Subject: single-motor racer for our school sets

Hello,

We sell building sets to secondary schools. For the new course we need a single-motor racer: a wheeled chassis with controller and battery, which pupils bolt together, program and time down a straight indoor track. We expect to sell 3,000 kits a year.

It has to belong to our sets. The bar is 15 x 15 mm with slots for M3 hexagon heads, 5.5 mm across flats. Shafts are 5 mm hexagon. Wheels and gears are 15 mm through the hub and have M3 holes on an 8 mm triangular grid. Pupils have hexagon keys and a 5.5 mm spanner. They can't drill, glue or solder.

The track is 10 m long and the lane 1 m wide. The racer should cover it in 13 s from standstill and stay in its lane without steering. It must never exceed 1.2 m/s, so that a pupil can catch it. It will hit the end wall nose first. The boards have raised joints, so keep 8 mm clear under everything but the wheels. On a forward run pupils want to read distance to 1 mm.

Supply is 12 V, without lithium cells, and a charge should give 60 minutes of running. One switch, reached from the side, must cut all power. For later projects the controller should take at least two more motors and four servos.

Each racer is stored in a crate with room for 500 x 250 x 125 mm, and should weigh no more than 2.3 kg.

The maker is a small plastics moulding shop with a metalworking bench. Any new tool must pay for itself within two years' sales. Works cost should stay under 150 euros a kit, battery included.

Regards

# The design

**What the track asks for**

1. **Speed window.** With 90 mm wheels, 1.2 m/s is 255 rpm. Finishing 10 m in 13 s needs about 0.8 m/s, or 170 rpm. A bought 550-size 12 V motor turns at 6,000 rpm, so the reduction must lie between about 24 and 35.

2. **Load cases.** The parts add up to about 2.0 kg, with some 54% on the rear axle: 10.6 N. At a friction of 0.9 the tyres slip at 10.6 x 0.9 x 0.045 = 0.43 N m. The worst load on the gears is a stalled motor with the wheels held by hand.

**Running straight with no steering**

3. **One solid rear axle drives both wheels.** They must turn together, so no differential is fitted. The track is 183 mm.

4. **Omni wheels in the nose.** Plain front wheels would steer. The axle blocks slide along the bar, and one set 0.3 mm ahead of the other, 112 mm away, gives a curve of 0.3235 x 112 / 0.3 = 121 m radius. That is 0.41 m of drift in 10 m, and the lane leaves 0.39 m each side. Rollers pass almost no side force, so this error matters little. Nine rollers a wheel suit the hexagon shaft: turning the second wheel by one flat, 60 degrees, puts its rollers in the first one's gaps.

**A frame that takes the wall**

5. **Two 420 mm rails with crossbars butted on their ends.** A blow on the front bar goes straight into the rails and not through screws. The bar's front face is 19 mm ahead of the omni wheels. The rear bar is 225 mm long and reaches 5 mm past the axle's ends. Four moulded PA6-GF30 plates tie the corners.

6. **The battery hangs between the rails.** Ten NiMH cells give 12 V and 3 Ah in a pack 90.5 mm wide, and the rails leave 97 mm. Laid on top of them under the controller, the pack would raise the case from 101.8 to 124.8 mm, which uses up the crate's height. An ABS tray cradles the pack and carries the controller.

**From 6,000 rpm to walking pace**

7. **The motor lies across the frame, above and ahead of the rear axle.** Motor and gearbox are about 110 mm long. In line between the wheels they would cut the solid axle. Outboard of a wheel they would add 110 mm to an axle of 215 mm, and the limit is 250 mm.

8. **Two planetary stages and an open spur pair.** The stages give 4.67 x 4.24 = 19.8. Alone, that means 1.43 m/s, which is too fast. A 60:90 pair brings it to 29.6 and also carries the drive down to the axle: 202 rpm, 0.95 m/s. The 90-tooth gear leaves 10.4 mm above the floor. With 100 teeth it would leave 6.7 mm and fail.

9. **Torque.** At stall the axle gets 0.105 x 29.6 x 0.75 = 2.3 N m, and at the motor's rating about 0.58 N m. Both exceed the 0.43 N m at which the tyres slip, so in normal use the tyres protect the drive.

10. **Acetal spur gears.** At stall the teeth carry 2.33 / 0.03375 = 69 N over 9.1 mm of shared width: 69 / (9.1 x 0.75 x 0.42) = 24 MPa, or about 30 with the teeth thinned by 0.14 mm. Acetal yields at some 65 MPa, so it bears that, and it runs dry.

11. **Steel planets in plastic housings.** With losses left out, a second-stage tooth carries 0.105 x 19.8 / (6 x 0.009) = 38 N on 3 mm of width, about 80 MPa, too much for acetal. Planets and carriers are sintered. The housings are PBT-GF30, because nylon swells in damp air and would loosen the bearing seats. The rings' moulded teeth take the same 38 N; how they bear repeated stalls is to be tested. Spigots centre the slices and pegs clock them.

12. **The output spindle has two bearings 9.6 mm apart.** The mesh pulls with 74 N about 10 mm beyond the outer one, which then carries about 151 N and the inner one 77 N.

13. **A flat motor bracket, laser-cut from 3 mm 5052.** One a kit doesn't justify a press tool, so the cost aim decides for sheet. It slides along the rail to set the mesh. The two guards of the spur pair are cut from 2 mm of the same alloy and bent once each.

**Power, signals and the one switch**

14. **Supply.** The red lead runs from the pack through a 10 A fuse and a rocker switch on the near rail to the controller. The switch cuts the whole 12 V supply, and a diode keeps the USB lead from feeding the motors past it.

15. **Controller.** It has four motor ports, two encoder ports and five servo ports round a bought processor module.

16. **Distance.** A 14-pole magnet on the motor's rear shaft gives 28 counts a turn, 830 a wheel turn, so one count is 0.34 mm.

17. **Leads.** Motor and encoder leads follow the far rail under two ties and cross behind the tray. None crosses a moving joint.

**Making**

- Bars: 6063-T6, extruded, sawn and anodised.
- Shafts: 5 mm hexagon 303 stainless, sawn and chamfered. The stub is also grooved.
- Collars and spindle: 11SMnPb30, turned and cross-tapped. The spindle is also broached and ground.
- Pillow blocks, wheel hubs, omni halves and roller cores: moulded PA6. TPU tyres and treads are moulded over hubs and cores.
- Bushes, spacers and gears: moulded acetal. Each gear's teeth lie in one mould half with 0.6 degrees of draft. The two gears face opposite ways, so their flanks lie parallel.
- Gearbox housings: moulded, then the bearing seats are bored.
- Planets and carriers: pressed, sintered and hardened. The carriers' journals are then ground. A small land at the tooth ends spares the punch a feather edge.
- Planet pins: C10C, cold-headed and riveted.
- Tray, encoder cap and controller case: moulded ABS. Switch plate: moulded PA6-GF30.
- Boards: FR4, etched and assembled.
- Bought: motor, pinion, magnet, bearings, needle rollers, battery, processor module, switch, fuse holder, connectors, foam pads, strap, cable ties, inserts and fasteners.

**Assembly**

*At the factory*
1. Weld the omni halves over their rollers.
2. Run each motor free and refuse the fast ones. Solder the encoder board to the motor. Rivet the planets to their carriers and press in the bearings. Screw the motor plate to the motor, and clamp the gearbox to it with six M3 screws.
3. Fit the bracket and the drive gear, and solder the switch leads.
4. Melt the inserts into the tray, stick in the foam pads and close the controller.

*In class*
1. Slide screws and nuts into the slots, then square and tighten the frame.
2. Thread both axles and bolt their blocks under the rails.
3. Hang the drive on the near rail and add the axle gear. Slide the drive into mesh over a paper strip and tighten it. Push each guard toward its gear with the 1.5 mm hexagon key between wall and teeth, screw it to the rail and take the key out.
4. Add wheels, fuse, switch, tray and controller, then plug in.

*Service:* the bracket's rear screw is reached through a hole in the wheel and a window in the axle gear, so the mesh is reset with no wheel or gear taken off. Only the upper guard comes off, to let the paper strip in. The controller comes off as one box, and the battery unplugs at the tray's rear.

**Check against the brief**

- Crate: met, 450 x 225 x 111.5 mm in 500 x 250 x 125.
- Mass: met by the parts estimate, 2.0 kg against 2.3.
- Top speed: to be tested. A fresh pack at 14 V gives 0.95 x 14 / 12 = 1.11 m/s with no load, so a motor more than 8% fast could pass 1.2 m/s. Each motor is therefore run free at the factory, on the highest voltage measured on a freshly charged pack, and refused above 7,500 rpm, which is 1.19 m/s; that will cost some rejects.
- 10 m in 13 s: to be tested. At 11 V the free speed is 0.87 m/s, or 11.5 s before losses and the start. A motor more than 12% slow misses even so, and the factory's free run needs a lower limit too.
- Lane: to be tested. Tyres that differ by 0.1 mm in diameter cause 0.30 m of drift. At 0.13 mm the lane's 0.39 m is used up, and moulded TPU varies by more, so the tyres must be ground or paired by measured diameter.
- Floor clearance: met, 10.4 mm against 8.
- End wall: the front bar strikes first; repeated hits are to be tested.
- Distance: met for reading to 1 mm, since one count is 0.34 mm. But 0.1 mm on the tyres' diameter makes 11 mm in 10 m, so each racer must be calibrated; accuracy is to be tested with the real tyres.
- 60 minutes: to be tested. At about 2.5 A, 3 Ah lasts 72 minutes.
- No lithium: met.
- One switch: met for the battery's supply. A USB lead left plugged in still feeds the processor. Whether it may, so that pupils can program with the motors dead, is a question to the buyer.
- Extra ports: met for motors, with three free sockets, and for servos, with five. Pupils can't solder, so bare holes would miss the need: five three-pin headers are soldered in at the factory. Running them all at once is to be tested.
- Set parts: met, with 15 mm bar and hubs, 5 mm hexagon shafts and the 8 mm grid. The drive gear's hub reaches 6.5 mm inward from the middle of its teeth and 8.5 mm outward; with 7.5 mm outward it would be 14 mm long and miss the set's 15. Its outer end passes the tyre with 56.25 - 45 - 4.5 = 6.75 mm to spare.
- Pupils' tools: to be tested. Keys and a 5.5 mm spanner match every screw and nut that pupils turn, but at the corner plates the nuts stand only 8 mm apart, 2.5 mm between flats. If the set's spanner doesn't pass, these screws must be spaced wider.
- Works cost and tool payback: not costed. The untooled bracket and guards, one mould for all omni halves and the stock motor serve them. Before release, quotes must show less than 150 euros a kit, and that each tool pays for itself over 6,000 kits.

One weak spot I can't accept is a bare spur pair: it can pinch a finger, from above when running forward and from below in reverse. Two guards on the near rail therefore close off the mesh on both sides. They clear the teeth by 1.4 to 2.2 mm, and no way past them is wider than 5.5 mm; that no finger reaches the mesh, there or through the wheel's pockets, is to be tested. Both leave the key's way to the rear screw free and come off with a hexagon key. Still open is their gap to the teeth, which depends on a pupil's care, since they slide along the rail until they are tightened: each needs a stop, which isn't in the model yet.

Weak spots I accept: on reversing, play in the spindle's hexagon drive costs about 4.6 mm at the tyre, and the bores of axle gear and wheels about 5 mm more. The mesh depends on a pupil's care. There is no mechanical brake. Nothing seals the gearbox against dust.

design.py (build123d, millimetres) builds the pieces and their assembly, and ends with product, the parts list, where each made piece names the folder of its shop programs. Its other words: bodies: what moves as one, the first standing still; joins: how the copies of a body hold; joints: a tree, each at 0 in the pose drawn; stops: copies that meet at the end of a range; couples: gears, screws, belts and cables; rolls: how it runs on the floor; cables: drawn only; order: each copy with the way it comes from, and how far; show: about six seconds of the product at work; along: threaded on before the wire is fixed; planet: wheels on a carrier; in_place: wound, tied or threaded where it sits; yearly: how many are made in a year; spec: the ratings, loads, sizes and flows of such a product; drives: what moves each axis. Part 1 of 3:

FILE: design.py
"""Single-motor school racer on 15 mm slotted bar: x forward from the rails' rear ends, y to the far side, z up."""
from math import acos, atan2, cos, degrees, hypot, radians, sin, sqrt, tan

from build123d import *


DRAFT = 1
FINE_DRAFT = 0.6
M3, M3_CLEAR, M3_AF, NUT_H = 3, 3.3, 5.5, 2.4
LEAD_IN = 0.4
ON_FLOOR = (Align.CENTER, Align.CENTER, Align.MIN)

# Slotted bar: 15 x 15, slots for M3 hexagon heads and nuts
BAR = 15
SLOT_MOUTH, SLOT_WIDE, SLOT_LIP, SLOT_DEEP, SLOT_FLOOR = 3.3, 5.8, 1.1, 3.7, 5.25
PORT_D, PORT_AT, PORT_MOUTH = 2.5, 5.1, 1.6
RAIL_L, FRONT_BAR_L, REAR_BAR_L, RAIL_Y = 420, 120, 225, 56
PLATE_T, GRID, CORNER_ARM = 3, 8, 28
EDGE_BREAK = 0.2  # on the cross bars' open ends
KEY_W, KEY_H = 3, 0.8  # keys under plates and blocks stand in the slot's mouth

# Axles: 5 mm hexagon bar in bushes and pillow blocks
WHEEL_R = 45
AXLE_Z = WHEEL_R
REAR_X, FRONT_X = 47.5, 371
HEX, HEX_BORE, HEX_TIGHT, SHAFT_CHAMFER = 5, 5.1, 4.9, 0.5
REAR_SHAFT_L, FRONT_SHAFT_L = 215, 135
BLOCK_L, BLOCK_W, BLOCK_RISE, BLOCK_CROWN, BLOCK_BORE, BLOCK_PITCH, BLOCK_FOOT = 32, 13, 9, 6.2, 9, 24, 3.5
BUSH_D, BUSH_L, FLANGE_D, FLANGE_T, END_PLAY = 8.8, 13.8, 12, 1.5, 0.3
COLLAR_D, COLLAR_L, COLLAR_BORE, COLLAR_CHAMFER, COLLAR_SCREW_L = 12.5, 8, 5.9, 0.3, 4
SPACER_D, SHORT, LONG = 10, 3, 15
RAIL_UNDER = AXLE_Z + BLOCK_RISE
RAIL_Z = RAIL_UNDER + BAR / 2
RAIL_TOP = RAIL_UNDER + BAR
RAIL_IN, RAIL_OUT = RAIL_Y - BAR / 2, RAIL_Y + BAR / 2
BUSH_Y = RAIL_Y - BLOCK_W / 2 - END_PLAY
COLLAR_Y = BUSH_Y - FLANGE_T - SHORT
MID_COLLAR_Y = 18

# Wheels and spur gears share the hub, and M3 holes on an 8 mm triangular grid with cored cells between them
HUB_D, HUB_W, CELL_WALL = 9, 15, 1
CELL_PITCH = GRID / sqrt(3)
WHEEL_W, RIM_IN, RIM_OUT, WHEEL_HOLES_R = 12, 38, 39.5, 35
BEAD_H, BEAD_W = 1.5, 2  # the rim's bead keys the tyre
NOTCHES, NOTCH_W, NOTCH_L, NOTCH_DEEP = 36, 5, 5.8, 1
AXLE_GEAR_Y = BUSH_Y + BUSH_L + 2 * SHORT + HUB_W / 2
WHEEL_Y = AXLE_GEAR_Y + HUB_W

# Omni wheels
ROLLERS, ROLLER_AT, ROLLER_L, ROLLER_PLAY = 9, 38, 20, 0.3
CORE_D, ROLLER_PIN_D, ROLLER_PIN_L, ROLLER_BORE = 8, 2, 25.8, 2.2
ROLLER_GROOVE_L = 26.1  # takes a needle roller 2 x 25.8, which is never over its length
OMNI_R, OMNI_HALF, OMNI_WEB, OMNI_DISH_R, OMNI_HOLES_R, TUBE_D = 43, 5.5, 2.3, 19.5, 16, 5.4
STUD_AT, STUD_ANGLE, STUD_D, STUD_H, STUD_WELL = 29.3, 13, 2.2, 1.4, 0.4  # shear-weld studs and their sockets
STUD_MELT = 0.1  # a side: studs are moulded this much thicker and sockets narrower, which melts as the horn drives them home
NEAR_OMNI_Y = -COLLAR_Y + COLLAR_L + LONG + HUB_W / 2
FAR_OMNI_Y = NEAR_OMNI_Y + HUB_W + LONG

# Spur pair
PRESSURE_ANGLE = 20
SPUR_MODULE, DRIVE_TEETH, AXLE_TEETH, SPUR_W, GEAR_RIM = 0.75, 60, 90, 11, 2
SPUR_THINNING = 0.14  # of each tooth, in the middle of its width: the pair runs with 0.24 of backlash
DRIVE_HUB_IN, WINDOW_D = 6.5, 10.2  # the axle gear's windows pass the bracket's rear screw and its key
WINDOW_AT = (3 * CELL_PITCH, -2 * GRID)
BORE_CORNER_R = 0.35  # the axle gear's bore is rounded as far as the bar's corners allow
GEAR_GATES, GATE_PAD_AT, GATE_PAD_D = 3, 10.5, 1.4  # the gears are fed through pads on their webs, 1.4 and more clear of wheel and gearbox
DRIVE_GRID_TURN, AXLE_GRID_TURN = 90, 0
CENTRES = SPUR_MODULE * (DRIVE_TEETH + AXLE_TEETH) / 2
MOTOR_Z = RAIL_TOP + 19.2
MOTOR_X = REAR_X + sqrt(CENTRES**2 - (MOTOR_Z - AXLE_Z) ** 2)

# Gearbox: slices along the motor's shaft, measured from the motor's face
BOX_AF, MOTOR_PLATE_T, SLICE, OUTPUT_L, OUTPUT_HEX = 38, 5, 10, 12, 5.5
RING_BODY_R, STACK_R, SLICE_FLANGES = 16.5, 17.6, (2.4, 1.2)
MODULE, RING_TEETH, SUN_TEETH, BACKLASH, PLANETS = 0.5, 55, (15, 17), 0.08, 3
PLANET_W, PLANET_BORE, PLANET_PLAY, GEAR_GAP, GEAR_LEAD, LAND = 3, 3.65, 0.2, 0.2, 0.25, 0.15
PIN_D, PIN_HEAD_D, PIN_HEAD_T, PIN_GAP, TENON_D, RIVET_D, RIVET_H = 3.5, 5.2, 0.5, 0.3, 2, 3.2, 0.4  # shouldered, riveted planet pins
CARRIER_D, CARRIER_T, SHOULDER_D, SHOULDER_H, CARRIER_HOLE, SPIGOT_L = 25.6, 1.7, 13.2, 0.3, 3, 4.2
SPIGOT_AF = 4.85  # the second carrier's hexagon floats in the spindle's bore, since each runs in bearings of its own
BEARING_BORE, BEARING_D, BEARING_W, BEARING_FLANGE = 12, 18, 4, (19.5, 0.8)  # F6701 with C4 clearance, since both rings are pressed
JOURNAL_D, SEAT_D, SEAT_LEAD = 12.01, 17.92, 0.3  # press fits; the bored seats keep 0.04 of their 0.08 when warm and damp
PEG_D, PEG_H, BOX_PEG_AT, SPIGOT_D, SPIGOT_H, SPIGOT_T = 2, 2, 16.8, 29.3, 0.5, 1  # each slice centres the next and clocks it
MOUNT_R, PILOT_D, INSERT_HOLE, INSERT_L = 15, 23, 4, 4
OUTPUT_BEARINGS = (2.4, 12)  # where they begin in the output housing
SPINDLE_GAP, SPINDLE_HEAD_L, SPINDLE_SCREW_L, STUB_L, STUB_SUNK = 0.3, 0.6, 5, 22, 4.7
KEYHOLE_AT, KEYHOLE_D, KEYHOLE_ANGLE = 10.1, 3.4, 120  # the way to the spindle's set screw, from above and behind
PINION_W, PINION_BORE, SPINDLE_BORE, NUT_POCKET, MOTOR_SCREW_SEAT = 4.5, 3.15, 5.05, 3.5, 3
CLIP_AT, CLIP_T, CLIP_GROOVE_D, CLIP_GROOVE_W = 0.9, 1, 11.5, 1.1  # DIN 471 12 x 1
STUB_GROOVE_AT, STUB_GROOVE_D, STUB_GROOVE_W = 17, 4.8, 0.9  # the gear's bore settles into it
PLANET_TEETH = [(RING_TEETH - sun) // 2 for sun in SUN_TEETH]
ORBITS = [MODULE * (sun + planet) / 2 for sun, planet in zip(SUN_TEETH, PLANET_TEETH)]
RATIOS = [1 + RING_TEETH / sun for sun in SUN_TEETH]
# Three planets mesh only at whole steps of 360 / (sun + ring) degrees, so they stand nearly evenly
PLANET_ANGLES = [[round(k * (sun + RING_TEETH) / PLANETS) * 360 / (sun + RING_TEETH) for k in range(PLANETS)] for sun in SUN_TEETH]
SLICE_AT = [MOTOR_PLATE_T, MOTOR_PLATE_T + SLICE]
OUTPUT_AT = MOTOR_PLATE_T + 2 * SLICE
BRACKET_AT = OUTPUT_AT + OUTPUT_L
MOTOR_Y = BRACKET_AT - RAIL_OUT
PIN_L = PLANET_W + PLANET_PLAY
CARRIER_AT = PIN_GAP + PIN_HEAD_T + PIN_L
PLANET_AT = CARRIER_AT - PLANET_W - PLANET_PLAY / 2
SUN_END = CARRIER_AT - GEAR_GAP
CARRIER_HUB = CARRIER_T + SHOULDER_H + BEARING_W
SPINDLE_JOURNAL = OUTPUT_BEARINGS[1] + BEARING_W - SPINDLE_GAP
SPINDLE_L = SPINDLE_JOURNAL + SPINDLE_HEAD_L
SPINDLE_SCREW_AT = KEYHOLE_AT - SPINDLE_GAP
OUTPUT_SEAT = OUTPUT_BEARINGS[0] + BEARING_FLANGE[1], OUTPUT_BEARINGS[1] + BEARING_W - BEARING_FLANGE[1]
DRIVE_GEAR_AT = OUTPUT_AT + SPINDLE_GAP + SPINDLE_L + DRIVE_HUB_IN
# The drive gear stands with a tooth in a gap of the axle gear; carriers, suns and planets follow from it.
MESH_ANGLE = degrees(atan2(MOTOR_Z - AXLE_Z, MOTOR_X - REAR_X))
OUTPUT_TURN = ((MESH_ANGLE * (DRIVE_TEETH + AXLE_TEETH) + 180 * DRIVE_TEETH - 180) % 360) / DRIVE_TEETH
SPINDLE_TURN = OUTPUT_TURN + KEYHOLE_ANGLE
MOUNT_ANGLES, BOX_PEG_ANGLES, RIBBED_FLAT = (90, 210, 330), (30, 210), -60

# Motor: 550 size, 13 mm pilot, two M3 holes 25 apart
CAN_D, CAN_L, FLUX_RING_D, FLUX_RING = 35.8, 57, 37, (4.5, 39)
MOTOR_PILOT_D, MOTOR_PILOT_H, MOTOR_HOLES, MOTOR_SHAFT_D, CAN_FACE_T = 13, 4, 25, 3.175, 2.5
BELL_T, BELL_BOSS_H, BELL_THREAD_L, BELL_HOLES_AT, BELL_HOLES_ANGLE = 3, 2.5, 2.8, 12.5, 50  # two M2 holes in the end bell
TERMINAL_AT, TERMINAL, TERMINAL_SLOT = 12.5, (4.8, 0.5), (5.4, 1)  # 4.8 x 0.5 tabs in plated slots
PCB_T, ENCODER_D, ENCODER_HOLE, MAGNET_D, MAGNET_T, MAGNET_GAP = 1.6, 33, 5, 14, 2.5, 2
ENCODER_SOCKET_AT, MOTOR_SOCKET_AT = 10, -12.3
M2, M2_CLEAR, STANDOFF_D, STANDOFF_H, STANDOFF_HOLE, CAP_SCREW_L = 2, 2.4, 4.35, 3, 3, 14
CAP_D, CAP_END_D, CAP_L, CAP_BAND, CAP_GRIP, CAP_WALL = 38.5, 36, 15, 8, 3, 1.5
HOOD_R, HOOD_W, HOOD_NOTCH, HOOD_ANGLE = 21.5, 15, 10.4, 39

# Motor bracket, measured from the motor's axis
BRACKET_TOP, BRACKET_TOP_W, BRACKET_W, BRACKET_KNEE, BRACKET_FOOT, BRACKET_ARCH, BRACKET_ARCH_TOP = 21.5, 30, 60, -11.5, -32, 26, -16
BRACKET_SLOT_X, BRACKET_SLOT_L, BRACKET_HOLE = 23, 4, (17, -23.5)
WASHER_D, WASHER_BORE, WASHER_T = 7, 3.2, 0.5  # behind the axle gear the bracket has a low button screw on a washer

# Guards of the spur pair: one on the near rail's top, behind the drive gear, and one under the rail, ahead of the axle gear
GUARD_T, GUARD_W, GUARD_Y, GUARD_FOOT, GUARD_HOLES = 2, 34.5, 66.25, 24.5, (10, 20)
GUARD_X = (58.8, 82.7)  # the walls' outer faces; the lower one passes the axle gear on its way down

# Switch
SWITCH_X, SWITCH_RISE, SWITCH_PLATE, SWITCH_PLATE_DROP, SWITCH_SCREWS = 161, 14, (44, 31), 7, 32
SWITCH_BODY, SWITCH_BEZEL, ROCKER, ROCKER_TILT, ROCKER_PIVOT = (28, 10.6, 18), (31, 14, 2), (25.2, 9.6), 8, -1
SWITCH_TAB_X, SWITCH_TAB_L = 5, 8
FUSE_X, FUSE_BODY, FUSE_LUG, FUSE_LUG_T, FUSE_LEADS = 138, (28, 13, 10), 20, 2.4, 8

# Tray and battery
TRAY_X, TRAY, TRAY_T, TRAY_SKIN, TRAY_WALL, TRAY_RIB, TRAY_HOLE_X = 252, 130, 6, 3, 2.4, 1.6, 60.5
LIP_H, SIDE_LIP_L, END_LIP_L, LIP_T, LIP_PLAY, LIP_BLEND = 5, 77, 100, 2, 0.3, 1.5
CRADLE_W, CRADLE_DEEP, CRADLE_WINDOW = 96, 19.5, 20
CRADLE_REACH, CRADLE_RIB, CRADLE_RIB_Y, CRADLE_PLAY = 54.5, 2, 41, 0.2
PLUG_WINDOW, PACK_PLAY = 44, 1.8  # at the rear: room for two fingers beside the plug, and for a long pack
PAD, PAD_Y = (16, 15, 8), 32  # foam pads push the pack against the front ribs
BATTERY = (113.5, 90.5, 23)
PACK_SOCKET_OUT, PACK_PLUG_L = 2, 10
STRAP_W, STRAP_T, STRAP_SUNK = 20, 0.8, 1
TRAY_TOP = RAIL_TOP + TRAY_T

# Controller, measured from the middle of the tray's top
CASE, CASE_R, CASE_WALL, LEDGE, CROWN_TOP = (110, 124), 3, 1.8, 13.5, 26.5
CROWN_X, CROWN_Y, BAY_X, BAY_Y = (-40, 41), 34, -51, -8
RECESS, RECESS_FLOOR, CASE_HOLE_X = (17, 11.5), 9.2, 44
STEP_BLEND = 0.6
INSIDE_BLEND = CASE_WALL / 2  # at the crown's foot; and where the walls meet inside
CASE_GATE_W, GATE_RELIEF_W, GATE_RELIEF_DEEP, GATE_RELIEF_H = 8, 12, 0.6, 2.2  # room for the gate marks of cover and base
SKIRT_GAP = 0.3  # the skirt clears the tray, so that the screws clamp the board between the bosses
SUPPLY_PORT, SUPPLY_OPENING = (-43.5, -42), (11, 12)
MOTOR_PORTS, MOTOR_OPENING, LATCH_OPENING = [(-24.5 + 18 * k, -45) for k in range(4)], (10, 10), (5, 2)
ENCODER_PORTS, ENCODER_OPENING = [(x + 8, -42.5) for x, _ in MOTOR_PORTS[:2]], (6.2, 11.5)
SERVO_PORTS, SERVO_OPENING, SERVO_STRIP = [(45.5, 2 + 10 * k) for k in range(5)], (3.2, 8.2), (6, 53, 2)
BASE_T, BOARD_AT, BOARD, SHROUD_T, SHROUD_DOWN = 1.5, 4.2, (105, 119.6), 1.5, 9.5
TAIL_POCKET, TAIL_POCKET_AT = (88, 12, 0.5), (-5, -43)  # leaves 1.1 under the motor sockets' tails
BASE_SCREWS = [(x, j * 55) for j in (-1, 1) for x in (-15.5, 20.5)]  # they close the case from below
TAPPING_D, TAPPING_L, TAPPING_HEAD, TAPPING_PILOT, TAPPING_CLEAR, TAPPING_SEAT = 2.2, 9.5, 4.2, 1.7, 2.5, 2.2
BOARD_POSTS = [(-34, -53), (2.5, -53), (-46, -5), (0, 0), (46, -8), (38, 30), (0, 45)]
MODULE_AT, MODULE_PINS, MODULE_ROWS, MODULE_RISE, PIN_PITCH = (-14.5, 18), 15, 15.24, 11, 2.54
USB_WINDOW = (13, 7)
XT30_PITCH, XT30_NOSE, VH_PITCH, PH_PITCH = 5, 5.5, 3.96, 2
XT30_HOLE, VH_HOLE, PH_HOLE, HEADER_HOLE = 1.8, 1.7, 0.75, 1
XT30_TAIL, VH_TAIL, PH_TAIL, HEADER_TAIL = 3, 3.7, 3.4, 3.2  # solder tails, from the socket's seat
VH_SEAT, VH_PLUG_H = 3.2, 11
BASE = tuple(size - 2 * CASE_WALL - 0.5 for size in CASE)
BOARD_TOP = BOARD_AT + PCB_T
USB_Z = BOARD_TOP + MODULE_RISE + PCB_T + 1.6
CASE_HOLES = [(i * CASE_HOLE_X, j * RAIL_Y) for j in (-1, 1) for i in (-1, 1)]

TIES_X, TIE_W, TIE_T, LEAD_D, SUPPLY_D, SIGNAL_D = (128, 156), 2.5, 0.8, 2, 2.4, 2.8


def polar(r, angle):
    return r * cos(radians(angle)), r * sin(radians(angle))


def hexagon(across_flats, turn=0, corner=0):
    with BuildSketch() as shape:
        RegularPolygon(across_flats / 2, 6, major_radius=False, rotation=turn)
        if corner:
            fillet(shape.vertices(), corner)
    return shape.sketch


def section(*points):
    """A half section (r, z), to be revolved about z."""
    with BuildSketch(Plane.XZ) as shape:
        with BuildLine():
            Polyline(*points, close=True)
        make_face()
    return shape.sketch


def groove(floor_d, start, width):
    return section((floor_d / 2, start), (floor_d, start), (floor_d, start + width), (floor_d / 2, start + width))


def drafted(sketch, start, end, angle=DRAFT):
    """A flat sketch extruded from z = start to z = end, narrowing by the draft angle on its way."""
    root = Plane((0, 0, start), z_dir=(0, 0, end - start))
    prisms = []
    for face in sketch.faces():
        with BuildPart() as prism:
            extrude(Pos(0, 0, start) * face, abs(end - start), dir=root.z_dir)
            draft(prism.faces().filter_by(lambda wall: abs(wall.normal_at().Z) < 0.5), root, angle)
        prisms.append(prism.part.solid())
    return Part(prisms)


def teeth(module, count, thinned, tip=None, root=None):
    """An involute gear's outline, with a tooth on +x; each tooth is thinned on the pitch circle."""
    pitch = module * count / 2
    base = pitch * cos(radians(PRESSURE_ANGLE))
    tip, root = tip or pitch + module, root or pitch - 1.25 * module
    roll = lambda r: degrees(tan(acos(base / r)) - acos(base / r))
    half = lambda r: 90 / count - degrees(thinned / 2 / pitch) + roll(pitch) - roll(max(r, base))
    foot, step = max(base, root), 360 / count
    at = lambda r, side, tooth=0: polar(r, tooth * step + side * half(r))
    with BuildLine() as tooth:
        for side in (-1, 1):
            ThreePointArc(at(foot, side), at((foot + tip) / 2, side), at(tip, side))
            if root < foot:
                Line(at(root, side), at(foot, side))
        Line(at(tip, -1), at(tip, 1))
        Line(at(root, 1), at(root, -1, 1))
    with BuildSketch() as shape:
        make_face([edge.rotate(Axis.Z, k * step) for k in range(count) for edge in tooth.edges()])
    return shape.sketch


def grid_points(reach, holes):
    """The M3 holes of the triangular grid (one row on the y axis), or the cells between them, out to a radius."""
    span = range(-12, 13)
    spots = [((i + j / 2) * CELL_PITCH, j * GRID / 2) for i in span for j in span if ((i - j) % 3 == 0) == holes]
    return [spot for spot in spots if 1 < hypot(*spot) <= reach + 0.01]


def clear_of(spots, windows):
    return [spot for spot in spots if all(hypot(spot[0] - x, spot[1] - y) > WINDOW_D / 2 for x, y in windows)]


def cells(reach, holes_reach, rim_pockets=(), rim=None, windows=()):
    """Hexagonal cells, and the pockets next to the rim, which repeat mirrored in each sixth."""
    with BuildSketch() as shape:
        if rim_pockets:
            with BuildSketch(mode=Mode.PRIVATE) as sixth:
                for corners in rim_pockets:
                    Polygon(*corners, align=None)
                mirror(about=Plane.YZ)
                Circle(rim, mode=Mode.INTERSECT)
                with Locations(*grid_points(holes_reach, True)):
                    Circle(TUBE_D / 2, mode=Mode.SUBTRACT)
            with PolarLocations(0, 6):
                add(sixth.sketch)
        with Locations(*clear_of(grid_points(reach, False), windows)):
            RegularPolygon((CELL_PITCH - CELL_WALL) / 2, 6, major_radius=False, rotation=30)
        if windows:
            with Locations(*windows):
                Circle(WINDOW_D / 2)
        RegularPolygon(HUB_D / 2 + 0.2, 6, major_radius=False, rotation=30, mode=Mode.SUBTRACT)
    return shape.sketch


def bore_mouth(across_flats):
    return across_flats / sqrt(3) + 0.15


def hex_bore(across_flats, start, end, ends=(1, -1), corner=0):
    """The seat for 5 mm hexagon bar, a corner up, with a lead-in at its ends."""
    mouth, throat = bore_mouth(across_flats), across_flats / 2 - 0.1
    with BuildPart() as bore:
        extrude(Plane.XY.offset(start) * hexagon(across_flats, 30, corner), end - start)
        for z, way in zip((start, end), ends):
            if way:
                revolve(section((0, z), (mouth, z), (throat, z + way * (mouth - throat)), (0, z + way * (mouth - throat))), Axis.Z)
    return bore.part


# ---------------------------------------------------------------- frame

def slot_outline():
    """The corners of the slot in the bar's top face."""
    h, mouth, wide, edge = BAR / 2, SLOT_MOUTH / 2, SLOT_WIDE / 2, 0.3
    slot = [(mouth + edge, h), (mouth, h - edge), (mouth, h - SLOT_LIP), (wide, h - SLOT_LIP), (wide, h - SLOT_DEEP), (mouth + 0.6, h - SLOT_DEEP),
            (mouth, h - SLOT_DEEP - 0.6), (mouth, h - SLOT_FLOOR + 0.7), (mouth - 0.7, h - SLOT_FLOOR)]
    return slot + [(-x, y) for x, y in reversed(slot)]


def bar_section():
    with BuildSketch() as shape:
        Rectangle(BAR, BAR)
        with PolarLocations(0, 4):
            Polygon(*reversed(slot_outline()), align=None, mode=Mode.SUBTRACT)
        with PolarLocations(PORT_AT * sqrt(2), 4, 45):
            Circle(PORT_D / 2, mode=Mode.SUBTRACT)
            Rectangle(BAR / 2, PORT_MOUTH, align=(Align.MIN, Align.CENTER), mode=Mode.SUBTRACT)
        fillet([v for v in shape.vertices() if min(abs(v.X), abs(v.Y)) > BAR / 2 - 1.5 and max(abs(v.X), abs(v.Y)) > BAR / 2 - 0.01], 0.4)
        Circle(PORT_D / 2, mode=Mode.SUBTRACT)
    return shape.sketch


def slotted_bar(length):
    with BuildPart() as bar:
        extrude(bar_section(), length)
    return bar.part


def make_side_rail():
    return slotted_bar(RAIL_L)


def make_front_bar():
    return slotted_bar(FRONT_BAR_L)


def make_rear_bar():
    return slotted_bar(REAR_BAR_L)


def corner_holes():
    return [(0, 0), polar(BAR / 2, 45), *[polar(k * GRID, turn) for k in (1, 2, 3) for turn in (0, 90)]]


def make_corner_plate():
    h, notch, gusset, end = BAR / 2, 4, 17, 2
    half = [(notch - h, -h), (CORNER_ARM - end, -h), (CORNER_ARM, end - h), (CORNER_ARM, h - end), (CORNER_ARM - end, h), (gusset, h)]
    with BuildPart() as plate:
        with BuildSketch(mode=Mode.PRIVATE) as outline:
            Polygon((notch - h, notch - h), *half, *[(y, x) for x, y in reversed(half)], align=None)
            fillet(outline.vertices(), 0.8)
        add(drafted(outline.sketch, 0, PLATE_T))
        with BuildSketch():
            for turn in (0, 90):
                with Locations(*[polar(k * GRID, turn) for k in (1.5, 2.5)]):
                    RectangleRounded(KEY_W, KEY_W, 0.5)
        extrude(amount=-KEY_H)
        with Locations(*corner_holes()):
            Hole(M3_CLEAR / 2)
    return plate.part


def make_pillow_block():
    shoulder, crown, flank = 6.6, 3.4, BLOCK_RISE + 2
    with BuildPart() as envelope:
        with BuildSketch():
            RectangleRounded(BLOCK_L, BLOCK_W, 2)
        extrude(amount=BLOCK_RISE + BLOCK_CROWN, taper=FINE_DRAFT)
    with BuildPart() as block:
        with BuildSketch(Plane.XZ) as side:
            half = [(BLOCK_L / 2, 0), (BLOCK_L / 2, BLOCK_FOOT), (shoulder + 0.2, BLOCK_FOOT), (shoulder, flank), (crown, BLOCK_RISE + BLOCK_CROWN)]
            Polygon(*half, *[(-x, z) for x, z in reversed(half)], align=None)
            fillet([v for v in side.vertices() if abs(v.X) < BLOCK_L / 4], 1.2)
        extrude(amount=BLOCK_W, both=True)
        add(envelope.part, mode=Mode.INTERSECT)
        with BuildSketch():
            with GridLocations(BLOCK_PITCH - GRID - 1, 0, 2, 1):
                RectangleRounded(KEY_W, KEY_W, 0.5)
        extrude(amount=-KEY_H)
        with Locations((0, 0, BLOCK_RISE)):
            Cylinder(BLOCK_BORE / 2, 2 * BLOCK_W, rotation=(90, 0, 0), mode=Mode.SUBTRACT)
        with BuildSketch():  # cored from below
            RectangleRounded(GRID + 1, BLOCK_W - 4, 1)
        extrude(amount=2.4, taper=DRAFT, mode=Mode.SUBTRACT)
        with GridLocations(BLOCK_PITCH, 0, 2, 1):
            Hole(M3_CLEAR / 2)
    return block.part


# ---------------------------------------------------------------- axles

def hex_shaft(length):
    corner, face = HEX / sqrt(3) + 0.1, HEX / sqrt(3) - SHAFT_CHAMFER
    with BuildPart() as shaft:
        extrude(hexagon(HEX, 30), length)
        revolve(section((0, 0), (face, 0), (corner, corner - face), (corner, length - corner + face), (face, length), (0, length)), Axis.Z, mode=Mode.INTERSECT)
    return shaft.part


def make_rear_shaft():
    return hex_shaft(REAR_SHAFT_L)


def make_front_shaft():
    return hex_shaft(FRONT_SHAFT_L)


def make_stub_shaft():
    with BuildPart() as stub:
        add(hex_shaft(STUB_L))
        revolve(groove(STUB_GROOVE_D, STUB_GROOVE_AT, STUB_GROOVE_W), Axis.Z, mode=Mode.SUBTRACT)
    return stub.part


def make_bush():
    r, tip = BUSH_D / 2, BUSH_D / 2 - BUSH_L * tan(radians(0.5))
    with BuildPart() as bush:
        revolve(section((0, -FLANGE_T), (FLANGE_D / 2 - 0.3, -FLANGE_T), (FLANGE_D / 2, 0.3 - FLANGE_T), (FLANGE_D / 2, 0), (r, 0),
                        (tip, BUSH_L - 0.3), (tip - 0.3, BUSH_L), (0, BUSH_L)), Axis.Z)
        add(hex_bore(HEX_BORE, -FLANGE_T, BUSH_L), mode=Mode.SUBTRACT)
    return bush.part


def spacer(length):
    with BuildPart() as ring:
        with BuildSketch():
            Circle(SPACER_D / 2)
        extrude(amount=length / 2, both=True, taper=DRAFT)
        add(hex_bore(HEX_BORE, -length / 2, length / 2), mode=Mode.SUBTRACT)
    return ring.part


def make_short_spacer():
    return spacer(SHORT)


def make_long_spacer():
    return spacer(LONG)


def make_collar():
    with BuildPart() as collar:
        Cylinder(COLLAR_D / 2, COLLAR_L)
        Hole(COLLAR_BORE / 2)
        chamfer(collar.edges().filter_by(GeomType.CIRCLE), COLLAR_CHAMFER)
        with BuildSketch(Plane.YZ):  # tapped M3
            Circle(M3 / 2)
        extrude(amount=-COLLAR_D, mode=Mode.SUBTRACT)
    return collar.part


def wheel_blank():
    """The wheel's hub before it is cored: the shape on which the tyre is moulded."""
    w, lean = WHEEL_W / 2, 0.1
    half = [(RIM_OUT + BEAD_H, BEAD_W / 2), (RIM_OUT + lean, BEAD_W / 2), (RIM_OUT, w), (HUB_D / 2, w), (HUB_D / 2 - lean, HUB_W / 2), (0, HUB_W / 2)]
    with BuildPart() as blank:
        revolve(section(*half, *[(r, -z) for r, z in reversed(half)]), Axis.Z)
    return blank.part


def make_wheel_hub():
    rim_pockets = [[(0.5, 40), (0.5, 32), (2.8, 31), (4.6, 30), (6.4, 31), (6.4, 40)],
                   [(7.4, 40), (7.4, 31), (9.2, 30), (11, 31), (12.4, 33), (12.4, 40)],
                   [(14.4, 29), (14.4, 27), (16.2, 26), (18, 27), (19.6, 28), (21.6, 33), (17.8, 35.2), (14.5, 31)]]
    with BuildPart() as hub:
        add(wheel_blank())
        add(drafted(cells(32, WHEEL_HOLES_R, rim_pockets, RIM_IN), WHEEL_W / 2, -WHEEL_W / 2, FINE_DRAFT), mode=Mode.SUBTRACT)
        with Locations(*grid_points(WHEEL_HOLES_R, True)):
            Hole(M3_CLEAR / 2)
        add(hex_bore(HEX_BORE, -HUB_W / 2, HUB_W / 2), mode=Mode.SUBTRACT)
    return hub.part


def make_tyre():
    w = WHEEL_W / 2
    with BuildPart() as tyre:
        Cylinder(WHEEL_R, WHEEL_W)
        add(wheel_blank(), mode=Mode.SUBTRACT)
        for side, start in ((1, 0), (-1, 180 / NOTCHES)):
            with BuildPart(mode=Mode.PRIVATE) as notch:
                with BuildSketch(Plane.YZ.offset(WHEEL_R - NOTCH_DEEP)) as vee:
                    Polygon((-side * NOTCH_W / 2, side * w), (0, side * (w - NOTCH_L - 0.6)), (side * NOTCH_W / 2, side * w), align=None)
                    fillet(min(vee.vertices(), key=lambda v: abs(v.X)), 0.4)
                extrude(amount=2 * NOTCH_DEEP, dir=(1, 0, 0))
            with PolarLocations(0, NOTCHES, start):
                add(notch.part, mode=Mode.SUBTRACT)
    return tyre.part


def roller_radius(z):
    """The rollers' barrels make up the wheel's circle."""
    return sqrt(WHEEL_R**2 - z**2) - ROLLER_AT


def roller_blank():
    r, end = CORE_D / 2, ROLLER_L / 2
    with BuildPart() as blank:
        revolve(section((0, -end), (r - 0.2, -end), (r, 0), (r - 0.2, end), (0, end)), Axis.Z)
    return blank.part


def make_roller_core():
    with BuildPart() as core:
        add(roller_blank())
        r, end = ROLLER_BORE / 2, ROLLER_L / 2
        bore = [(r, end - 4), (r + 0.05, end - 0.3), (r + 0.35, end), (0, end)]
        revolve(section(*bore, *[(x, -z) for x, z in reversed(bore)]), Axis.Z, mode=Mode.SUBTRACT)
    return core.part


def make_roller_tread():
    end = ROLLER_L / 2 - 0.2
    with BuildPart() as tread:
        with BuildSketch(Plane.XZ) as barrel:
            with BuildLine():
                ThreePointArc((roller_radius(end), -end), (roller_radius(0), 0), (roller_radius(end), end))
                Polyline((roller_radius(end), end), (0, end), (0, -end), (roller_radius(end), -end))
            make_face()
            fillet(barrel.vertices().group_by(Axis.X)[-1], 0.5)
        revolve(axis=Axis.Z)
        add(roller_blank(), mode=Mode.SUBTRACT)
    return tread.part


def omni_half(melt=0):
    """Two halves, face to face, trap the roller pins; beside each roller a stud of one is welded into a socket of the other."""
    step, end, gap, dish, pocket_floor = 360 / ROLLERS, ROLLER_L / 2 + ROLLER_PLAY, 0.6, 0.7, 1.9
    seat = lambda z: ROLLER_AT - roller_radius(z) - gap
    holes = [(y, x) for x, y in grid_points(OMNI_HOLES_R, True)]
    with BuildSketch() as window:
        with BuildLine():
            ThreePointArc((-end, seat(end)), (0, seat(0)), (end, seat(end)))
            Polyline((end, seat(end)), (end, WHEEL_R), (-end, WHEEL_R), (-end, seat(end)))
        make_face()
    with BuildPart() as half:
        revolve(section((0, 0), (OMNI_R, 0), (OMNI_R - 0.04, 2), (OMNI_R - 1.4, 3.9), (OMNI_R - 7, OMNI_HALF), (0, OMNI_HALF)), Axis.Z)
        with BuildPart(mode=Mode.PRIVATE) as bay:
            add(drafted(window.sketch, 0, OMNI_HALF, -FINE_DRAFT))
            with Locations((0, ROLLER_AT)):
                Cylinder(ROLLER_PIN_D / 2, ROLLER_GROOVE_L, rotation=(0, 90, 0))
        with PolarLocations(0, ROLLERS):
            add(bay.part, mode=Mode.SUBTRACT)
        with BuildSketch(mode=Mode.PRIVATE) as recess:
            with BuildLine():
                for k in range(ROLLERS):
                    ThreePointArc(polar(29.3, 90 + (k - 0.5) * step), polar(26.7, 90 + k * step), polar(29.3, 90 + (k + 0.5) * step))
            make_face()
        add(drafted(recess.sketch, OMNI_HALF, OMNI_WEB, 2 * DRAFT), mode=Mode.SUBTRACT)
        with Locations((0, 0, OMNI_WEB - dish)):
            Cone(OMNI_DISH_R, OMNI_DISH_R + dish, dish, align=ON_FLOOR, mode=Mode.SUBTRACT)
        with BuildSketch(mode=Mode.PRIVATE) as pockets:
            with PolarLocations(0, ROLLERS, 90 + step / 2):
                Polygon((35.2, -0.55), (41.2, -2.6), (41.2, 2.6), (35.2, 0.55), align=None)
        add(drafted(pockets.sketch, OMNI_HALF, pocket_floor), mode=Mode.SUBTRACT)
        with BuildSketch():
            RegularPolygon(OMNI_HOLES_R + 0.7, 6)
        extrude(amount=HUB_W / 2, taper=FINE_DRAFT)
        with Locations(*[spot for spot in holes if hypot(*spot) > GRID + 1]):
            Cone(TUBE_D / 2 + 0.1, TUBE_D / 2, HUB_W / 2, align=ON_FLOOR)
        add(drafted(Rot(0, 0, 90) * cells(13, OMNI_HOLES_R), HUB_W / 2, 0, FINE_DRAFT), mode=Mode.SUBTRACT)
        with Locations(*holes):
            Hole(M3_CLEAR / 2)
        add(hex_bore(HEX_BORE, 0, HUB_W / 2, (0, -1)), mode=Mode.SUBTRACT)
        with BuildPart(mode=Mode.PRIVATE) as stud:
            r = STUD_D / 2 + melt
            revolve(section((0, 0), (0, -STUD_H), (r - LEAD_IN, -STUD_H), (r, LEAD_IN - STUD_H), (r, 0)), Axis.Z)
        with BuildPart(mode=Mode.PRIVATE) as socket:  # its mouth traps the flash, and its well the melt
            r, mouth = STUD_D / 2 - melt, STUD_D / 2 + 0.25
            revolve(section((0, 0), (mouth, 0), (r, mouth - r), (r, STUD_H + STUD_WELL), (0, STUD_H + STUD_WELL)), Axis.Z)
        with PolarLocations(STUD_AT, ROLLERS, 90 + STUD_ANGLE):
            add(stud.part)
        with PolarLocations(STUD_AT, ROLLERS, 90 - STUD_ANGLE):
            add(socket.part, mode=Mode.SUBTRACT)
    return half.part


def make_omni_half():
    return omni_half()


# ---------------------------------------------------------------- spur pair

def gate_pads(turn):
    """They stand where three walls of the web meet, behind holes of the first ring."""
    return [polar(GATE_PAD_AT, turn + 90 + k * 360 / GEAR_GATES) for k in range(GEAR_GATES)]


def spur_gear(count, holes_reach, cells_reach, rim_pockets, turn, bore, hub_in=HUB_W / 2, windows=(), corner=0):
    """The teeth are whole in one mould half and taper toward -z; the two gears face opposite ways, so their flanks lie parallel."""
    pitch, grown = SPUR_MODULE * count / 2, SPUR_W / 2 * tan(radians(FINE_DRAFT))
    tip, root = pitch + SPUR_MODULE, pitch - 1.25 * SPUR_MODULE
    thick_end = teeth(SPUR_MODULE, count, SPUR_THINNING - 2 * grown / cos(radians(PRESSURE_ANGLE)), tip + grown, root + grown)
    with BuildPart() as gear:
        add(drafted(thick_end, SPUR_W / 2, -SPUR_W / 2, FINE_DRAFT))
        add(drafted(Rot(0, 0, turn) * cells(cells_reach, holes_reach, rim_pockets, root - GEAR_RIM, windows), SPUR_W / 2, -SPUR_W / 2, FINE_DRAFT), mode=Mode.SUBTRACT)
        with Locations(*[Vector(spot).rotate(Axis.Z, turn) for spot in clear_of(grid_points(holes_reach, True), windows)]):
            Hole(M3_CLEAR / 2)
        with Locations((0, 0, -hub_in)):
            Cylinder(HUB_D / 2 - 0.1, HUB_W, align=ON_FLOOR)
        with Locations(*[(x, y, -hub_in) for x, y in gate_pads(turn)]):
            Cylinder(GATE_PAD_D / 2, hub_in - SPUR_W / 2, align=ON_FLOOR)
        add(hex_bore(bore, -hub_in, HUB_W - hub_in, corner=corner), mode=Mode.SUBTRACT)
        with Locations((0, -HUB_D / 2 + 0.8, HUB_W - hub_in)):  # the index notch marks a corner of the bore
            Box(1.2, 2.4, 2, mode=Mode.SUBTRACT)
    return gear.part


def make_drive_gear():
    return spur_gear(DRIVE_TEETH, 16, 13, [[(1.2, 21), (1.2, 16), (2.8, 15), (4.6, 14), (6.4, 14), (7.9, 14.6), (11, 20)]], DRIVE_GRID_TURN, HEX_TIGHT, DRIVE_HUB_IN)


def make_axle_gear():
    rim_pockets = [[(0.5, 32), (0.5, 27), (2.3, 26), (4.1, 27), (4.1, 32)], [(9.7, 32), (9.7, 27), (11.3, 26), (12.8, 27), (12.8, 32)]]
    windows = [tuple(Vector(WINDOW_AT).rotate(Axis.Z, 60 * k))[:2] for k in range(6)]
    return spur_gear(AXLE_TEETH, 29, 26.5, rim_pockets, AXLE_GRID_TURN, HEX_BORE, windows=windows, corner=BORE_CORNER_R)


def bracket_outline():
    """Corners of the right half, from the top down and round the leg, each with its radius."""
    return [(BRACKET_TOP_W / 2, BRACKET_TOP, 3), (BRACKET_W / 2, BRACKET_KNEE, 3), (BRACKET_W / 2, BRACKET_FOOT, 3),
            (BRACKET_ARCH / 2, BRACKET_FOOT, 5), (BRACKET_ARCH / 2, BRACKET_ARCH_TOP, 3)]


def bracket_face():
    corners = bracket_outline() + [(-x, y, r) for x, y, r in reversed(bracket_outline())]
    with BuildSketch() as face:
        Polygon(*[(x, y) for x, y, _ in reversed(corners)], align=None)
        for x, y, r in corners:
            fillet(face.vertices().sort_by_distance((x, y, 0))[0], r)
        Circle(PILOT_D / 2 + 0.1, mode=Mode.SUBTRACT)
        with Locations(*[polar(MOUNT_R, a) for a in MOUNT_ANGLES], *[(side * BRACKET_HOLE[0], BRACKET_HOLE[1]) for side in (-1, 1)]):
            Circle(M3_CLEAR / 2, mode=Mode.SUBTRACT)
        with Locations(*[(side * BRACKET_SLOT_X, RAIL_Z - MOTOR_Z + BRACKET_SLOT_L / 2) for side in (-1, 1)]):
            SlotCenterToCenter(BRACKET_SLOT_L, M3_CLEAR, rotation=90, mode=Mode.SUBTRACT)
    return face.sketch


def make_motor_bracket():
    with BuildPart() as bracket:
        extrude(bracket_face(), PLATE_T)
    return bracket.part


def guard(wall, side, cuts):
    """Sheet bent once: the foot runs along x from the wall's outer face; each cut (y from, y to, x, z) starts at the bend."""
    t = GUARD_T
    with BuildPart() as sheet:
        with BuildSketch(Plane.XZ) as fold:
            Polygon((0, 0), (GUARD_FOOT, 0), (GUARD_FOOT, t), (t, t), (t, wall), (0, wall), align=None)
            fillet(fold.vertices().sort_by_distance((t, t, 0))[0], t)
            fillet(fold.vertices().sort_by_distance((0, 0, 0))[0], 2 * t)
        extrude(amount=GUARD_W / 2, both=True)
        for start, end, x, z in cuts:
            with Locations((0, (start + end) / 2, 0)):
                Box(2 * x, end - start, 2 * z, mode=Mode.SUBTRACT)
        with Locations(*[(x, side * (GUARD_Y - RAIL_Y), 0) for x in GUARD_HOLES]):
            Hole(M3_CLEAR / 2)
        fillet([*sheet.edges().filter_by(Axis.X).group_by(Axis.Z)[-1], *sheet.edges().filter_by(Axis.Z).group_by(Axis.X)[-1]], t)
    return sheet.part


def make_upper_guard():
    """Its wall reaches out over the bracket's slanted edge and down behind the mesh."""
    return guard(29, -1, [(-3.25, 18.25, GUARD_FOOT + 0.5, 10.8), (-3.25, 1.05, 3, 22)])


def make_lower_guard():
    """Beside the wall a flat tongue closes the gap between rail and axle gear."""
    with BuildPart() as lower:
        add(guard(11.4, 1, [(-2.75, 18.25, 5, 12)]))
        with Locations((-17, 7.75, 0)):
            Box(23, 19, GUARD_T, align=(Align.MIN, Align.CENTER, Align.MIN))
    return lower.part


# ---------------------------------------------------------------- gearbox

def side_pocket(slant=0):
    """The pocket in the flat on +y: down to the ring's body, between two screw bosses; its slide draws at a slant to the flat's normal."""
    boss = BOX_AF / 2 - STACK_R * sin(radians(60))
    with BuildSketch() as pocket:
        with Locations((0, BOX_AF / 2)):
            Rectangle(STACK_R - 2, 2 * boss - 0.6)
        Circle(RING_BODY_R, mode=Mode.SUBTRACT)
        with Locations(polar(STACK_R, 60), polar(STACK_R, 120)):
            Circle(boss - 0.3, mode=Mode.SUBTRACT)
        if slant:
            with Locations(Rot(0, 0, 90 + slant)):
                Rectangle(2 * STACK_R, 2 * boss - 0.6, mode=Mode.SUBTRACT)
                Rectangle(2 * BOX_AF, 2 * boss - 1.6, mode=Mode.SUBTRACT)
    return pocket.sketch


def box_pegs(z):
    """On a slice's back: the spigot that centres the next slice, and the two pegs that clock it."""
    r, lead = SPIGOT_D / 2, 0.2
    with BuildPart() as pegs:
        revolve(section((r - SPIGOT_T, z), (r, z), (r, z + SPIGOT_H - lead), (r - lead, z + SPIGOT_H), (r - SPIGOT_T, z + SPIGOT_H)), Axis.Z)
        with Locations(*[(*polar(BOX_PEG_AT, a), z) for a in BOX_PEG_ANGLES]):
            Cone(PEG_D / 2, PEG_D / 2 - 0.2, PEG_H, align=ON_FLOOR)
    return pegs.part


def box_peg_holes():
    with BuildPart() as holes:
        Cylinder(SPIGOT_D / 2 + 0.05, SPIGOT_H + 0.2, align=ON_FLOOR)
        with Locations(*[polar(BOX_PEG_AT, a) for a in BOX_PEG_ANGLES]):
            Cone(PEG_D / 2 + 0.03, PEG_D / 2 - 0.15, PEG_H + 0.2, align=ON_FLOOR)
    return holes.part


def make_motor_plate():
    with BuildPart() as plate:
        extrude(hexagon(BOX_AF), MOTOR_PLATE_T, taper=FINE_DRAFT)
        with BuildSketch() as cored:
            Circle(12.8)
            Circle(MOTOR_PILOT_D / 2 + 2, mode=Mode.SUBTRACT)
            Rectangle(9, BOX_AF, mode=Mode.SUBTRACT)
            fillet(cored.vertices(), 1)
        extrude(amount=MOTOR_PLATE_T / 2, taper=DRAFT, mode=Mode.SUBTRACT)
        with BuildSketch():
            with PolarLocations(STACK_R, 6):
                RegularPolygon(M3_AF / 2 + 0.05, 6, major_radius=False)
        extrude(amount=NUT_POCKET, mode=Mode.SUBTRACT)
        with PolarLocations(STACK_R, 6):
            Hole(M3_CLEAR / 2)
        add(box_pegs(MOTOR_PLATE_T))
        with Locations((0, 0, MOTOR_PLATE_T + SPIGOT_H)):
            with GridLocations(0, MOTOR_HOLES, 1, 2):
                CounterBoreHole(M3_CLEAR / 2, 3.05, MOTOR_PLATE_T + SPIGOT_H - MOTOR_SCREW_SEAT)
        with Locations(Rot(180, 0, 0)):
            CounterSinkHole(MOTOR_PILOT_D / 2 + 0.03, MOTOR_PILOT_D / 2 + LEAD_IN, counter_sink_angle=90)
    return plate.part


def make_ring_housing():
    """One cartridge's housing: the 55-tooth ring, closed by the wall that carries the bearing."""
    pitch, floor = MODULE * RING_TEETH / 2, SLICE - BEARING_W + BEARING_FLANGE[1]
    start, end = SLICE_FLANGES[0], SLICE - SLICE_FLANGES[1]
    rib, frame, frame_at = 2, (5, 3.4), 3.5
    with BuildPart() as ring:
        extrude(hexagon(BOX_AF), SLICE)
        for k, slant in enumerate(2 * [0, 30, -30]):
            extrude(Pos(0, 0, start) * Rot(0, 0, RIBBED_FLAT + 60 * k) * side_pocket(slant), end - start, dir=(0, 0, 1), mode=Mode.SUBTRACT)
        for turn in (RIBBED_FLAT, RIBBED_FLAT + 180):  # two flats carry a rib and two small frames
            flat = Plane(origin=polar(BOX_AF / 2, turn + 90), x_dir=polar(1, turn), z_dir=polar(-1, turn + 90))
            frames = [(-frame_at, frame[1] / 2 + 0.3), (frame_at, SLICE - frame[1] / 2 - 0.3)]
            with BuildSketch(flat):
                with Locations((0, SLICE / 2)):
                    Rectangle(rib, SLICE)
                with Locations(*frames):
                    Rectangle(*frame)
            extrude(amount=BOX_AF / 2 - RING_BODY_R + 1.3)
            with BuildSketch(flat):
                with Locations(*frames):
                    Rectangle(frame[0] - 1.6, frame[1] - 2)
            extrude(amount=0.5, mode=Mode.SUBTRACT)
        extrude(teeth(MODULE, RING_TEETH, -BACKLASH / 2, pitch + 1.25 * MODULE, pitch - 0.75 * MODULE), floor, mode=Mode.SUBTRACT)
        with Locations((0, 0, SPIGOT_H + 0.2)):  # the teeth's lead-in
            Cone(pitch - 0.75 * MODULE + GEAR_LEAD, pitch - 0.75 * MODULE - GEAR_LEAD, 2 * GEAR_LEAD, align=ON_FLOOR, mode=Mode.SUBTRACT)
        with Locations(Pos(0, 0, floor) * Rot(180, 0, 0)):
            CounterSinkHole(SEAT_D / 2, SEAT_D / 2 + SEAT_LEAD, depth=SLICE, counter_sink_angle=90)
        with PolarLocations(STACK_R, 6):
            Hole(M3_CLEAR / 2)
        add(box_peg_holes(), mode=Mode.SUBTRACT)
        add(box_pegs(SLICE))
    return ring.part


def output_housing():
    """Its nose pilots in the bracket's bore, and holds the spindle's two bearings well apart."""
    (inner, outer), lug_w, lug_in, flange = OUTPUT_SEAT, 8, 10.3, 1.8
    r, nose = SEAT_D / 2, PILOT_D / 2
    with BuildPart() as housing:
        extrude(hexagon(BOX_AF), OUTPUT_HEX, taper=FINE_DRAFT)
        for a in MOUNT_ANGLES:
            add(drafted(Rot(0, 0, a + 90) * side_pocket(), OUTPUT_HEX, flange, FINE_DRAFT), mode=Mode.SUBTRACT)
        revolve(section((0, OUTPUT_HEX), (nose + 0.1, OUTPUT_HEX), (nose, OUTPUT_L), (nose - 0.04, outer - LEAD_IN), (nose - LEAD_IN, outer), (0, outer)), Axis.Z)
        with BuildSketch(Plane.XY.offset(OUTPUT_HEX)):  # lugs for the bracket
            with PolarLocations((lug_in + BOX_AF / 2 - 0.2) / 2, 3, MOUNT_ANGLES[0]):
                RectangleRounded(BOX_AF / 2 - 0.2 - lug_in, lug_w, 1.5)
        extrude(amount=OUTPUT_L - OUTPUT_HEX, taper=DRAFT)
        Cone(13.6, 13.5, inner, align=ON_FLOOR, mode=Mode.SUBTRACT)
        revolve(section((0, inner), (r + SEAT_LEAD, inner), (r, inner + SEAT_LEAD), (r, outer - SEAT_LEAD), (r + SEAT_LEAD, outer), (0, outer)), Axis.Z, mode=Mode.SUBTRACT)
        with Locations(*[(*polar(MOUNT_R, a), OUTPUT_L) for a in MOUNT_ANGLES]):
            Hole(INSERT_HOLE / 2, OUTPUT_L - inner - 1.5)
        with PolarLocations(STACK_R, 6):
            Hole(M3_CLEAR / 2)
        add(box_peg_holes(), mode=Mode.SUBTRACT)
    return housing.part


def make_output_housing():
    with BuildPart() as housing:
        add(output_housing())
        with BuildSketch(Plane.YZ.rotated((0, 0, SPINDLE_TURN))):
            with Locations((0, KEYHOLE_AT)):
                Circle(KEYHOLE_D / 2)
        extrude(amount=PILOT_D / 2 + 1, mode=Mode.SUBTRACT)
    return housing.part


def tooth_lead(count, z, way):
    """Chamfers the ends of a gear's teeth at z, toward way; the chamfer ends in a land, which spares the punch a feather edge."""
    tip = MODULE * (count / 2 + 1)
    return section((tip - LAND - 1.5 * GEAR_LEAD, z), (tip + 1, z), (tip + 1, z + way * GEAR_LEAD), (tip - LAND, z + way * GEAR_LEAD))


def make_pinion():
    with BuildPart() as pinion:
        extrude(teeth(MODULE, SUN_TEETH[0], BACKLASH / 2), PINION_W)
        revolve(tooth_lead(SUN_TEETH[0], PINION_W, -1), Axis.Z, mode=Mode.SUBTRACT)
        with Locations(Rot(180, 0, 0)):
            CounterSinkHole(PINION_BORE / 2, PINION_BORE / 2 + 0.2, counter_sink_angle=90)
    return pinion.part

def planet(stage):
    r = PLANET_BORE / 2
    with BuildPart() as gear:
        extrude(teeth(MODULE, PLANET_TEETH[stage], BACKLASH / 2), PLANET_W)
        Hole(r)
        for z, way in ((0, 1), (PLANET_W, -1)):
            revolve(tooth_lead(PLANET_TEETH[stage], z, way), Axis.Z, mode=Mode.SUBTRACT)
            revolve(section((0, z), (r + 2 * LAND, z), (r + LAND, z + way * LAND), (0, z + way * LAND)), Axis.Z, mode=Mode.SUBTRACT)
    return gear.part


def make_first_planet():
    return planet(0)


def make_second_planet():
    return planet(1)


def rivet_head():
    """The corners of the pin's riveted end, which lies flush in the carrier's back."""
    return [(TENON_D / 2, CARRIER_T - RIVET_H), (TENON_D / 2 + LAND, CARRIER_T - RIVET_H), (RIVET_D / 2, CARRIER_T), (0, CARRIER_T)]


def pin_profile():
    """Head and running shank, as (r, z), up to the shoulder that stands on the carrier at z = 0."""
    return [(0, -PIN_L - PIN_HEAD_T), (PIN_HEAD_D / 2, -PIN_L - PIN_HEAD_T), (PIN_HEAD_D / 2, -PIN_L), (PIN_D / 2, -PIN_L), (PIN_D / 2, 0)]


def make_planet_pin():
    """Its head keeps the planet on the carrier and off the plastic."""
    with BuildPart() as pin:
        revolve(section(*pin_profile(), (TENON_D / 2, 0), *rivet_head()), Axis.Z)
    return pin.part


def carrier(stage, stock=0):
    """Plate, bearing journal, and what drives the next stage: the second sun, or a hexagon in the spindle. Stock is left on the journal for grinding."""
    step, r, lead = CARRIER_T + SHOULDER_H, JOURNAL_D / 2, 0.2
    with BuildPart() as plate:
        revolve(section((0, 0), (CARRIER_D / 2, 0), (CARRIER_D / 2, CARRIER_T), (SHOULDER_D / 2 + 0.1, CARRIER_T), (SHOULDER_D / 2, step), (r, step),
                        (r, CARRIER_HUB - lead), (r - lead, CARRIER_HUB), (0, CARRIER_HUB)), Axis.Z)
        if stock:
            with Locations((0, 0, step)):
                Cylinder(r + stock, BEARING_W - lead, align=ON_FLOOR)
        if stage == 0:
            extrude(Plane.XY.offset(CARRIER_HUB) * teeth(MODULE, SUN_TEETH[1], BACKLASH / 2), SUN_END)
            revolve(tooth_lead(SUN_TEETH[1], CARRIER_HUB + SUN_END, -1), Axis.Z, mode=Mode.SUBTRACT)
            Hole(CARRIER_HOLE / 2)
        else:
            extrude(Plane.XY.offset(CARRIER_HUB) * hexagon(SPIGOT_AF, 30), SPIGOT_L)
            fillet([edge for edge in plate.edges().filter_by(GeomType.LINE) if abs(edge.center().Z - CARRIER_HUB) < 0.01], 0.5)
        with BuildPart(mode=Mode.PRIVATE) as hole:
            revolve(section((0, 0), (TENON_D / 2, 0), *rivet_head()), Axis.Z)
        with Locations(*[polar(ORBITS[stage], a) for a in PLANET_ANGLES[stage]]):
            add(hole.part, mode=Mode.SUBTRACT)
    return plate.part


def make_first_carrier():
    return carrier(0)


def make_second_carrier():
    return carrier(1)


def spindle_profile(stock=0):
    """The outside, as (r, z) from the inner end; stock is left on the journal for grinding."""
    c = 0.2
    return [(JOURNAL_D / 2 - c, 0), (JOURNAL_D / 2 + stock, c + stock), (JOURNAL_D / 2 + stock, SPINDLE_JOURNAL), (SHOULDER_D / 2, SPINDLE_JOURNAL),
            (SHOULDER_D / 2, SPINDLE_L - c), (SHOULDER_D / 2 - c, SPINDLE_L)]


def make_spindle():
    with BuildPart() as spindle:
        revolve(section((0, 0), *spindle_profile(), (0, SPINDLE_L)), Axis.Z)
        revolve(groove(CLIP_GROOVE_D, CLIP_AT, CLIP_GROOVE_W), Axis.Z, mode=Mode.SUBTRACT)
        add(hex_bore(SPINDLE_BORE, 0, SPINDLE_L), mode=Mode.SUBTRACT)
        with BuildSketch(Plane.YZ):
            with Locations((0, SPINDLE_SCREW_AT)):
                Circle(M3 / 2)
        extrude(amount=SHOULDER_D, mode=Mode.SUBTRACT)
    return spindle.part


def make_circlip():
    with BuildPart() as clip:
        with BuildSketch():
            with Locations((0, 0.5)):
                Circle(CLIP_GROOVE_D / 2 + 1.6)
            with Locations(*[(side * 2, -7.4) for side in (-1, 1)]):
                Circle(1.6)
                Circle(0.85, mode=Mode.SUBTRACT)
            Circle(CLIP_GROOVE_D / 2, mode=Mode.SUBTRACT)
            Rectangle(1, CLIP_GROOVE_D, align=(Align.CENTER, Align.MAX), mode=Mode.SUBTRACT)
        extrude(amount=CLIP_T)
    return clip.part


def make_bearing_inner():
    with BuildPart() as ring:
        Cylinder(7.2, BEARING_W, align=ON_FLOOR)
        Hole(BEARING_BORE / 2)
    return ring.part


def make_bearing_outer():
    r, (flange, thick) = BEARING_D / 2, BEARING_FLANGE
    with BuildPart() as ring:
        revolve(section((7.25, 0), (flange / 2, 0), (flange / 2, thick), (r, thick), (r, BEARING_W - 0.2), (r - 0.2, BEARING_W), (7.25, BEARING_W)), Axis.Z)
    return ring.part


# ---------------------------------------------------------------- motor and encoder

def bell_holes():
    return [polar(side * BELL_HOLES_AT, HOOD_ANGLE - BELL_HOLES_ANGLE) for side in (-1, 1)]


def make_motor_can():
    """Can with flux ring, two arc magnets, brush plate, bushes and terminals; its face is z = 0."""
    r, ring, bore, wall = CAN_D / 2, FLUX_RING_D / 2, MOTOR_SHAFT_D / 2 + 0.02, 1.2
    with BuildPart() as can:
        revolve(section((bore, MOTOR_PILOT_H), (MOTOR_PILOT_D / 2 - LEAD_IN, MOTOR_PILOT_H), (MOTOR_PILOT_D / 2, MOTOR_PILOT_H - LEAD_IN), (MOTOR_PILOT_D / 2, 0),
                        (r - 1, 0), (r, -1), (r, -FLUX_RING[0]), (ring, -FLUX_RING[0]), (ring, -FLUX_RING[1]), (r, -FLUX_RING[1]), (r, -CAN_L),
                        (5, -CAN_L), (5, -CAN_L - BELL_BOSS_H), (bore, -CAN_L - BELL_BOSS_H), (bore, BELL_T - CAN_L), (r - wall, BELL_T - CAN_L),
                        (r - wall, -CAN_FACE_T), (bore, -CAN_FACE_T)), Axis.Z)
        with BuildSketch(Plane.XY.offset(-8)):  # magnets
            Circle(r - wall + 0.1)
            Circle(12, mode=Mode.SUBTRACT)
            Rectangle(9, CAN_D, mode=Mode.SUBTRACT)
        extrude(amount=-32)
        with Locations((0, 0, BELL_T - CAN_L)):  # brushes
            with PolarLocations(8.5, 2, HOOD_ANGLE + 90):
                Box(8, 4, 6, align=ON_FLOOR)
        with GridLocations(0, MOTOR_HOLES, 1, 2):
            Hole(M3 / 2, CAN_FACE_T)
        with BuildSketch(Plane.XY.offset(-CAN_L)):
            with PolarLocations(TERMINAL_AT, 2, HOOD_ANGLE + 90):
                Rectangle(*TERMINAL, rotation=90)
        extrude(amount=-STANDOFF_H - PCB_T - 1.5)
        with Locations(*[(x, y, -CAN_L) for x, y in bell_holes()]):
            Cylinder(M2 / 2, BELL_THREAD_L, align=ON_FLOOR, mode=Mode.SUBTRACT)
    return can.part


def make_motor_rotor():
    """Shaft, three-slot lamination stack, windings and commutator."""
    front, rear = MOTOR_PLATE_T + SUN_END, -CAN_L - STANDOFF_H - PCB_T - MAGNET_GAP - MAGNET_T
    r, stack = MOTOR_SHAFT_D / 2, (-10, -38)
    with BuildPart() as rotor:
        revolve(section((0, front), (r - 0.2, front), (r, front - 0.2), (r, -CAN_FACE_T - 0.1), (3.5, -CAN_FACE_T - 0.1), (3.5, -44), (4.4, -44),
                        (4.4, 3.1 - CAN_L), (r, 3.1 - CAN_L), (r, rear), (0, rear)), Axis.Z)
        with BuildSketch(Plane.XY.offset(stack[0])):
            Circle(11.5)
            Circle(9.6, mode=Mode.SUBTRACT)
            with PolarLocations(10.5, 3, 60):
                Rectangle(4, 2.4, mode=Mode.SUBTRACT)
            with PolarLocations(5, 3):
                Rectangle(10.5, 4)
        extrude(amount=stack[1] - stack[0])
        for k in range(3):
            with BuildSketch(Plane.YZ.rotated((0, 0, 120 * k)).offset(3)):
                with Locations((0, sum(stack) / 2)):
                    SlotOverall(36, 9, rotation=90)
            extrude(amount=5)
    return rotor.part


def make_encoder_magnet():
    with BuildPart() as magnet:
        Cylinder(MAGNET_D / 2, MAGNET_T, align=ON_FLOOR)
        Hole(MOTOR_SHAFT_D / 2 - 0.015)
    return magnet.part


def row(count, pitch):
    return [(k - (count - 1) / 2) * pitch for k in range(count)]


def standoff_places():
    return [polar(side * BELL_HOLES_AT, BELL_HOLES_ANGLE) for side in (-1, 1)]


def make_standoff():
    with BuildPart() as standoff:
        Cylinder(STANDOFF_D / 2, STANDOFF_H, align=ON_FLOOR)
        with Locations((0, 0, -1.4)):
            Cylinder(STANDOFF_HOLE / 2 - 0.1, 1.4, align=ON_FLOOR)
        Hole(2.25 / 2)
    return standoff.part
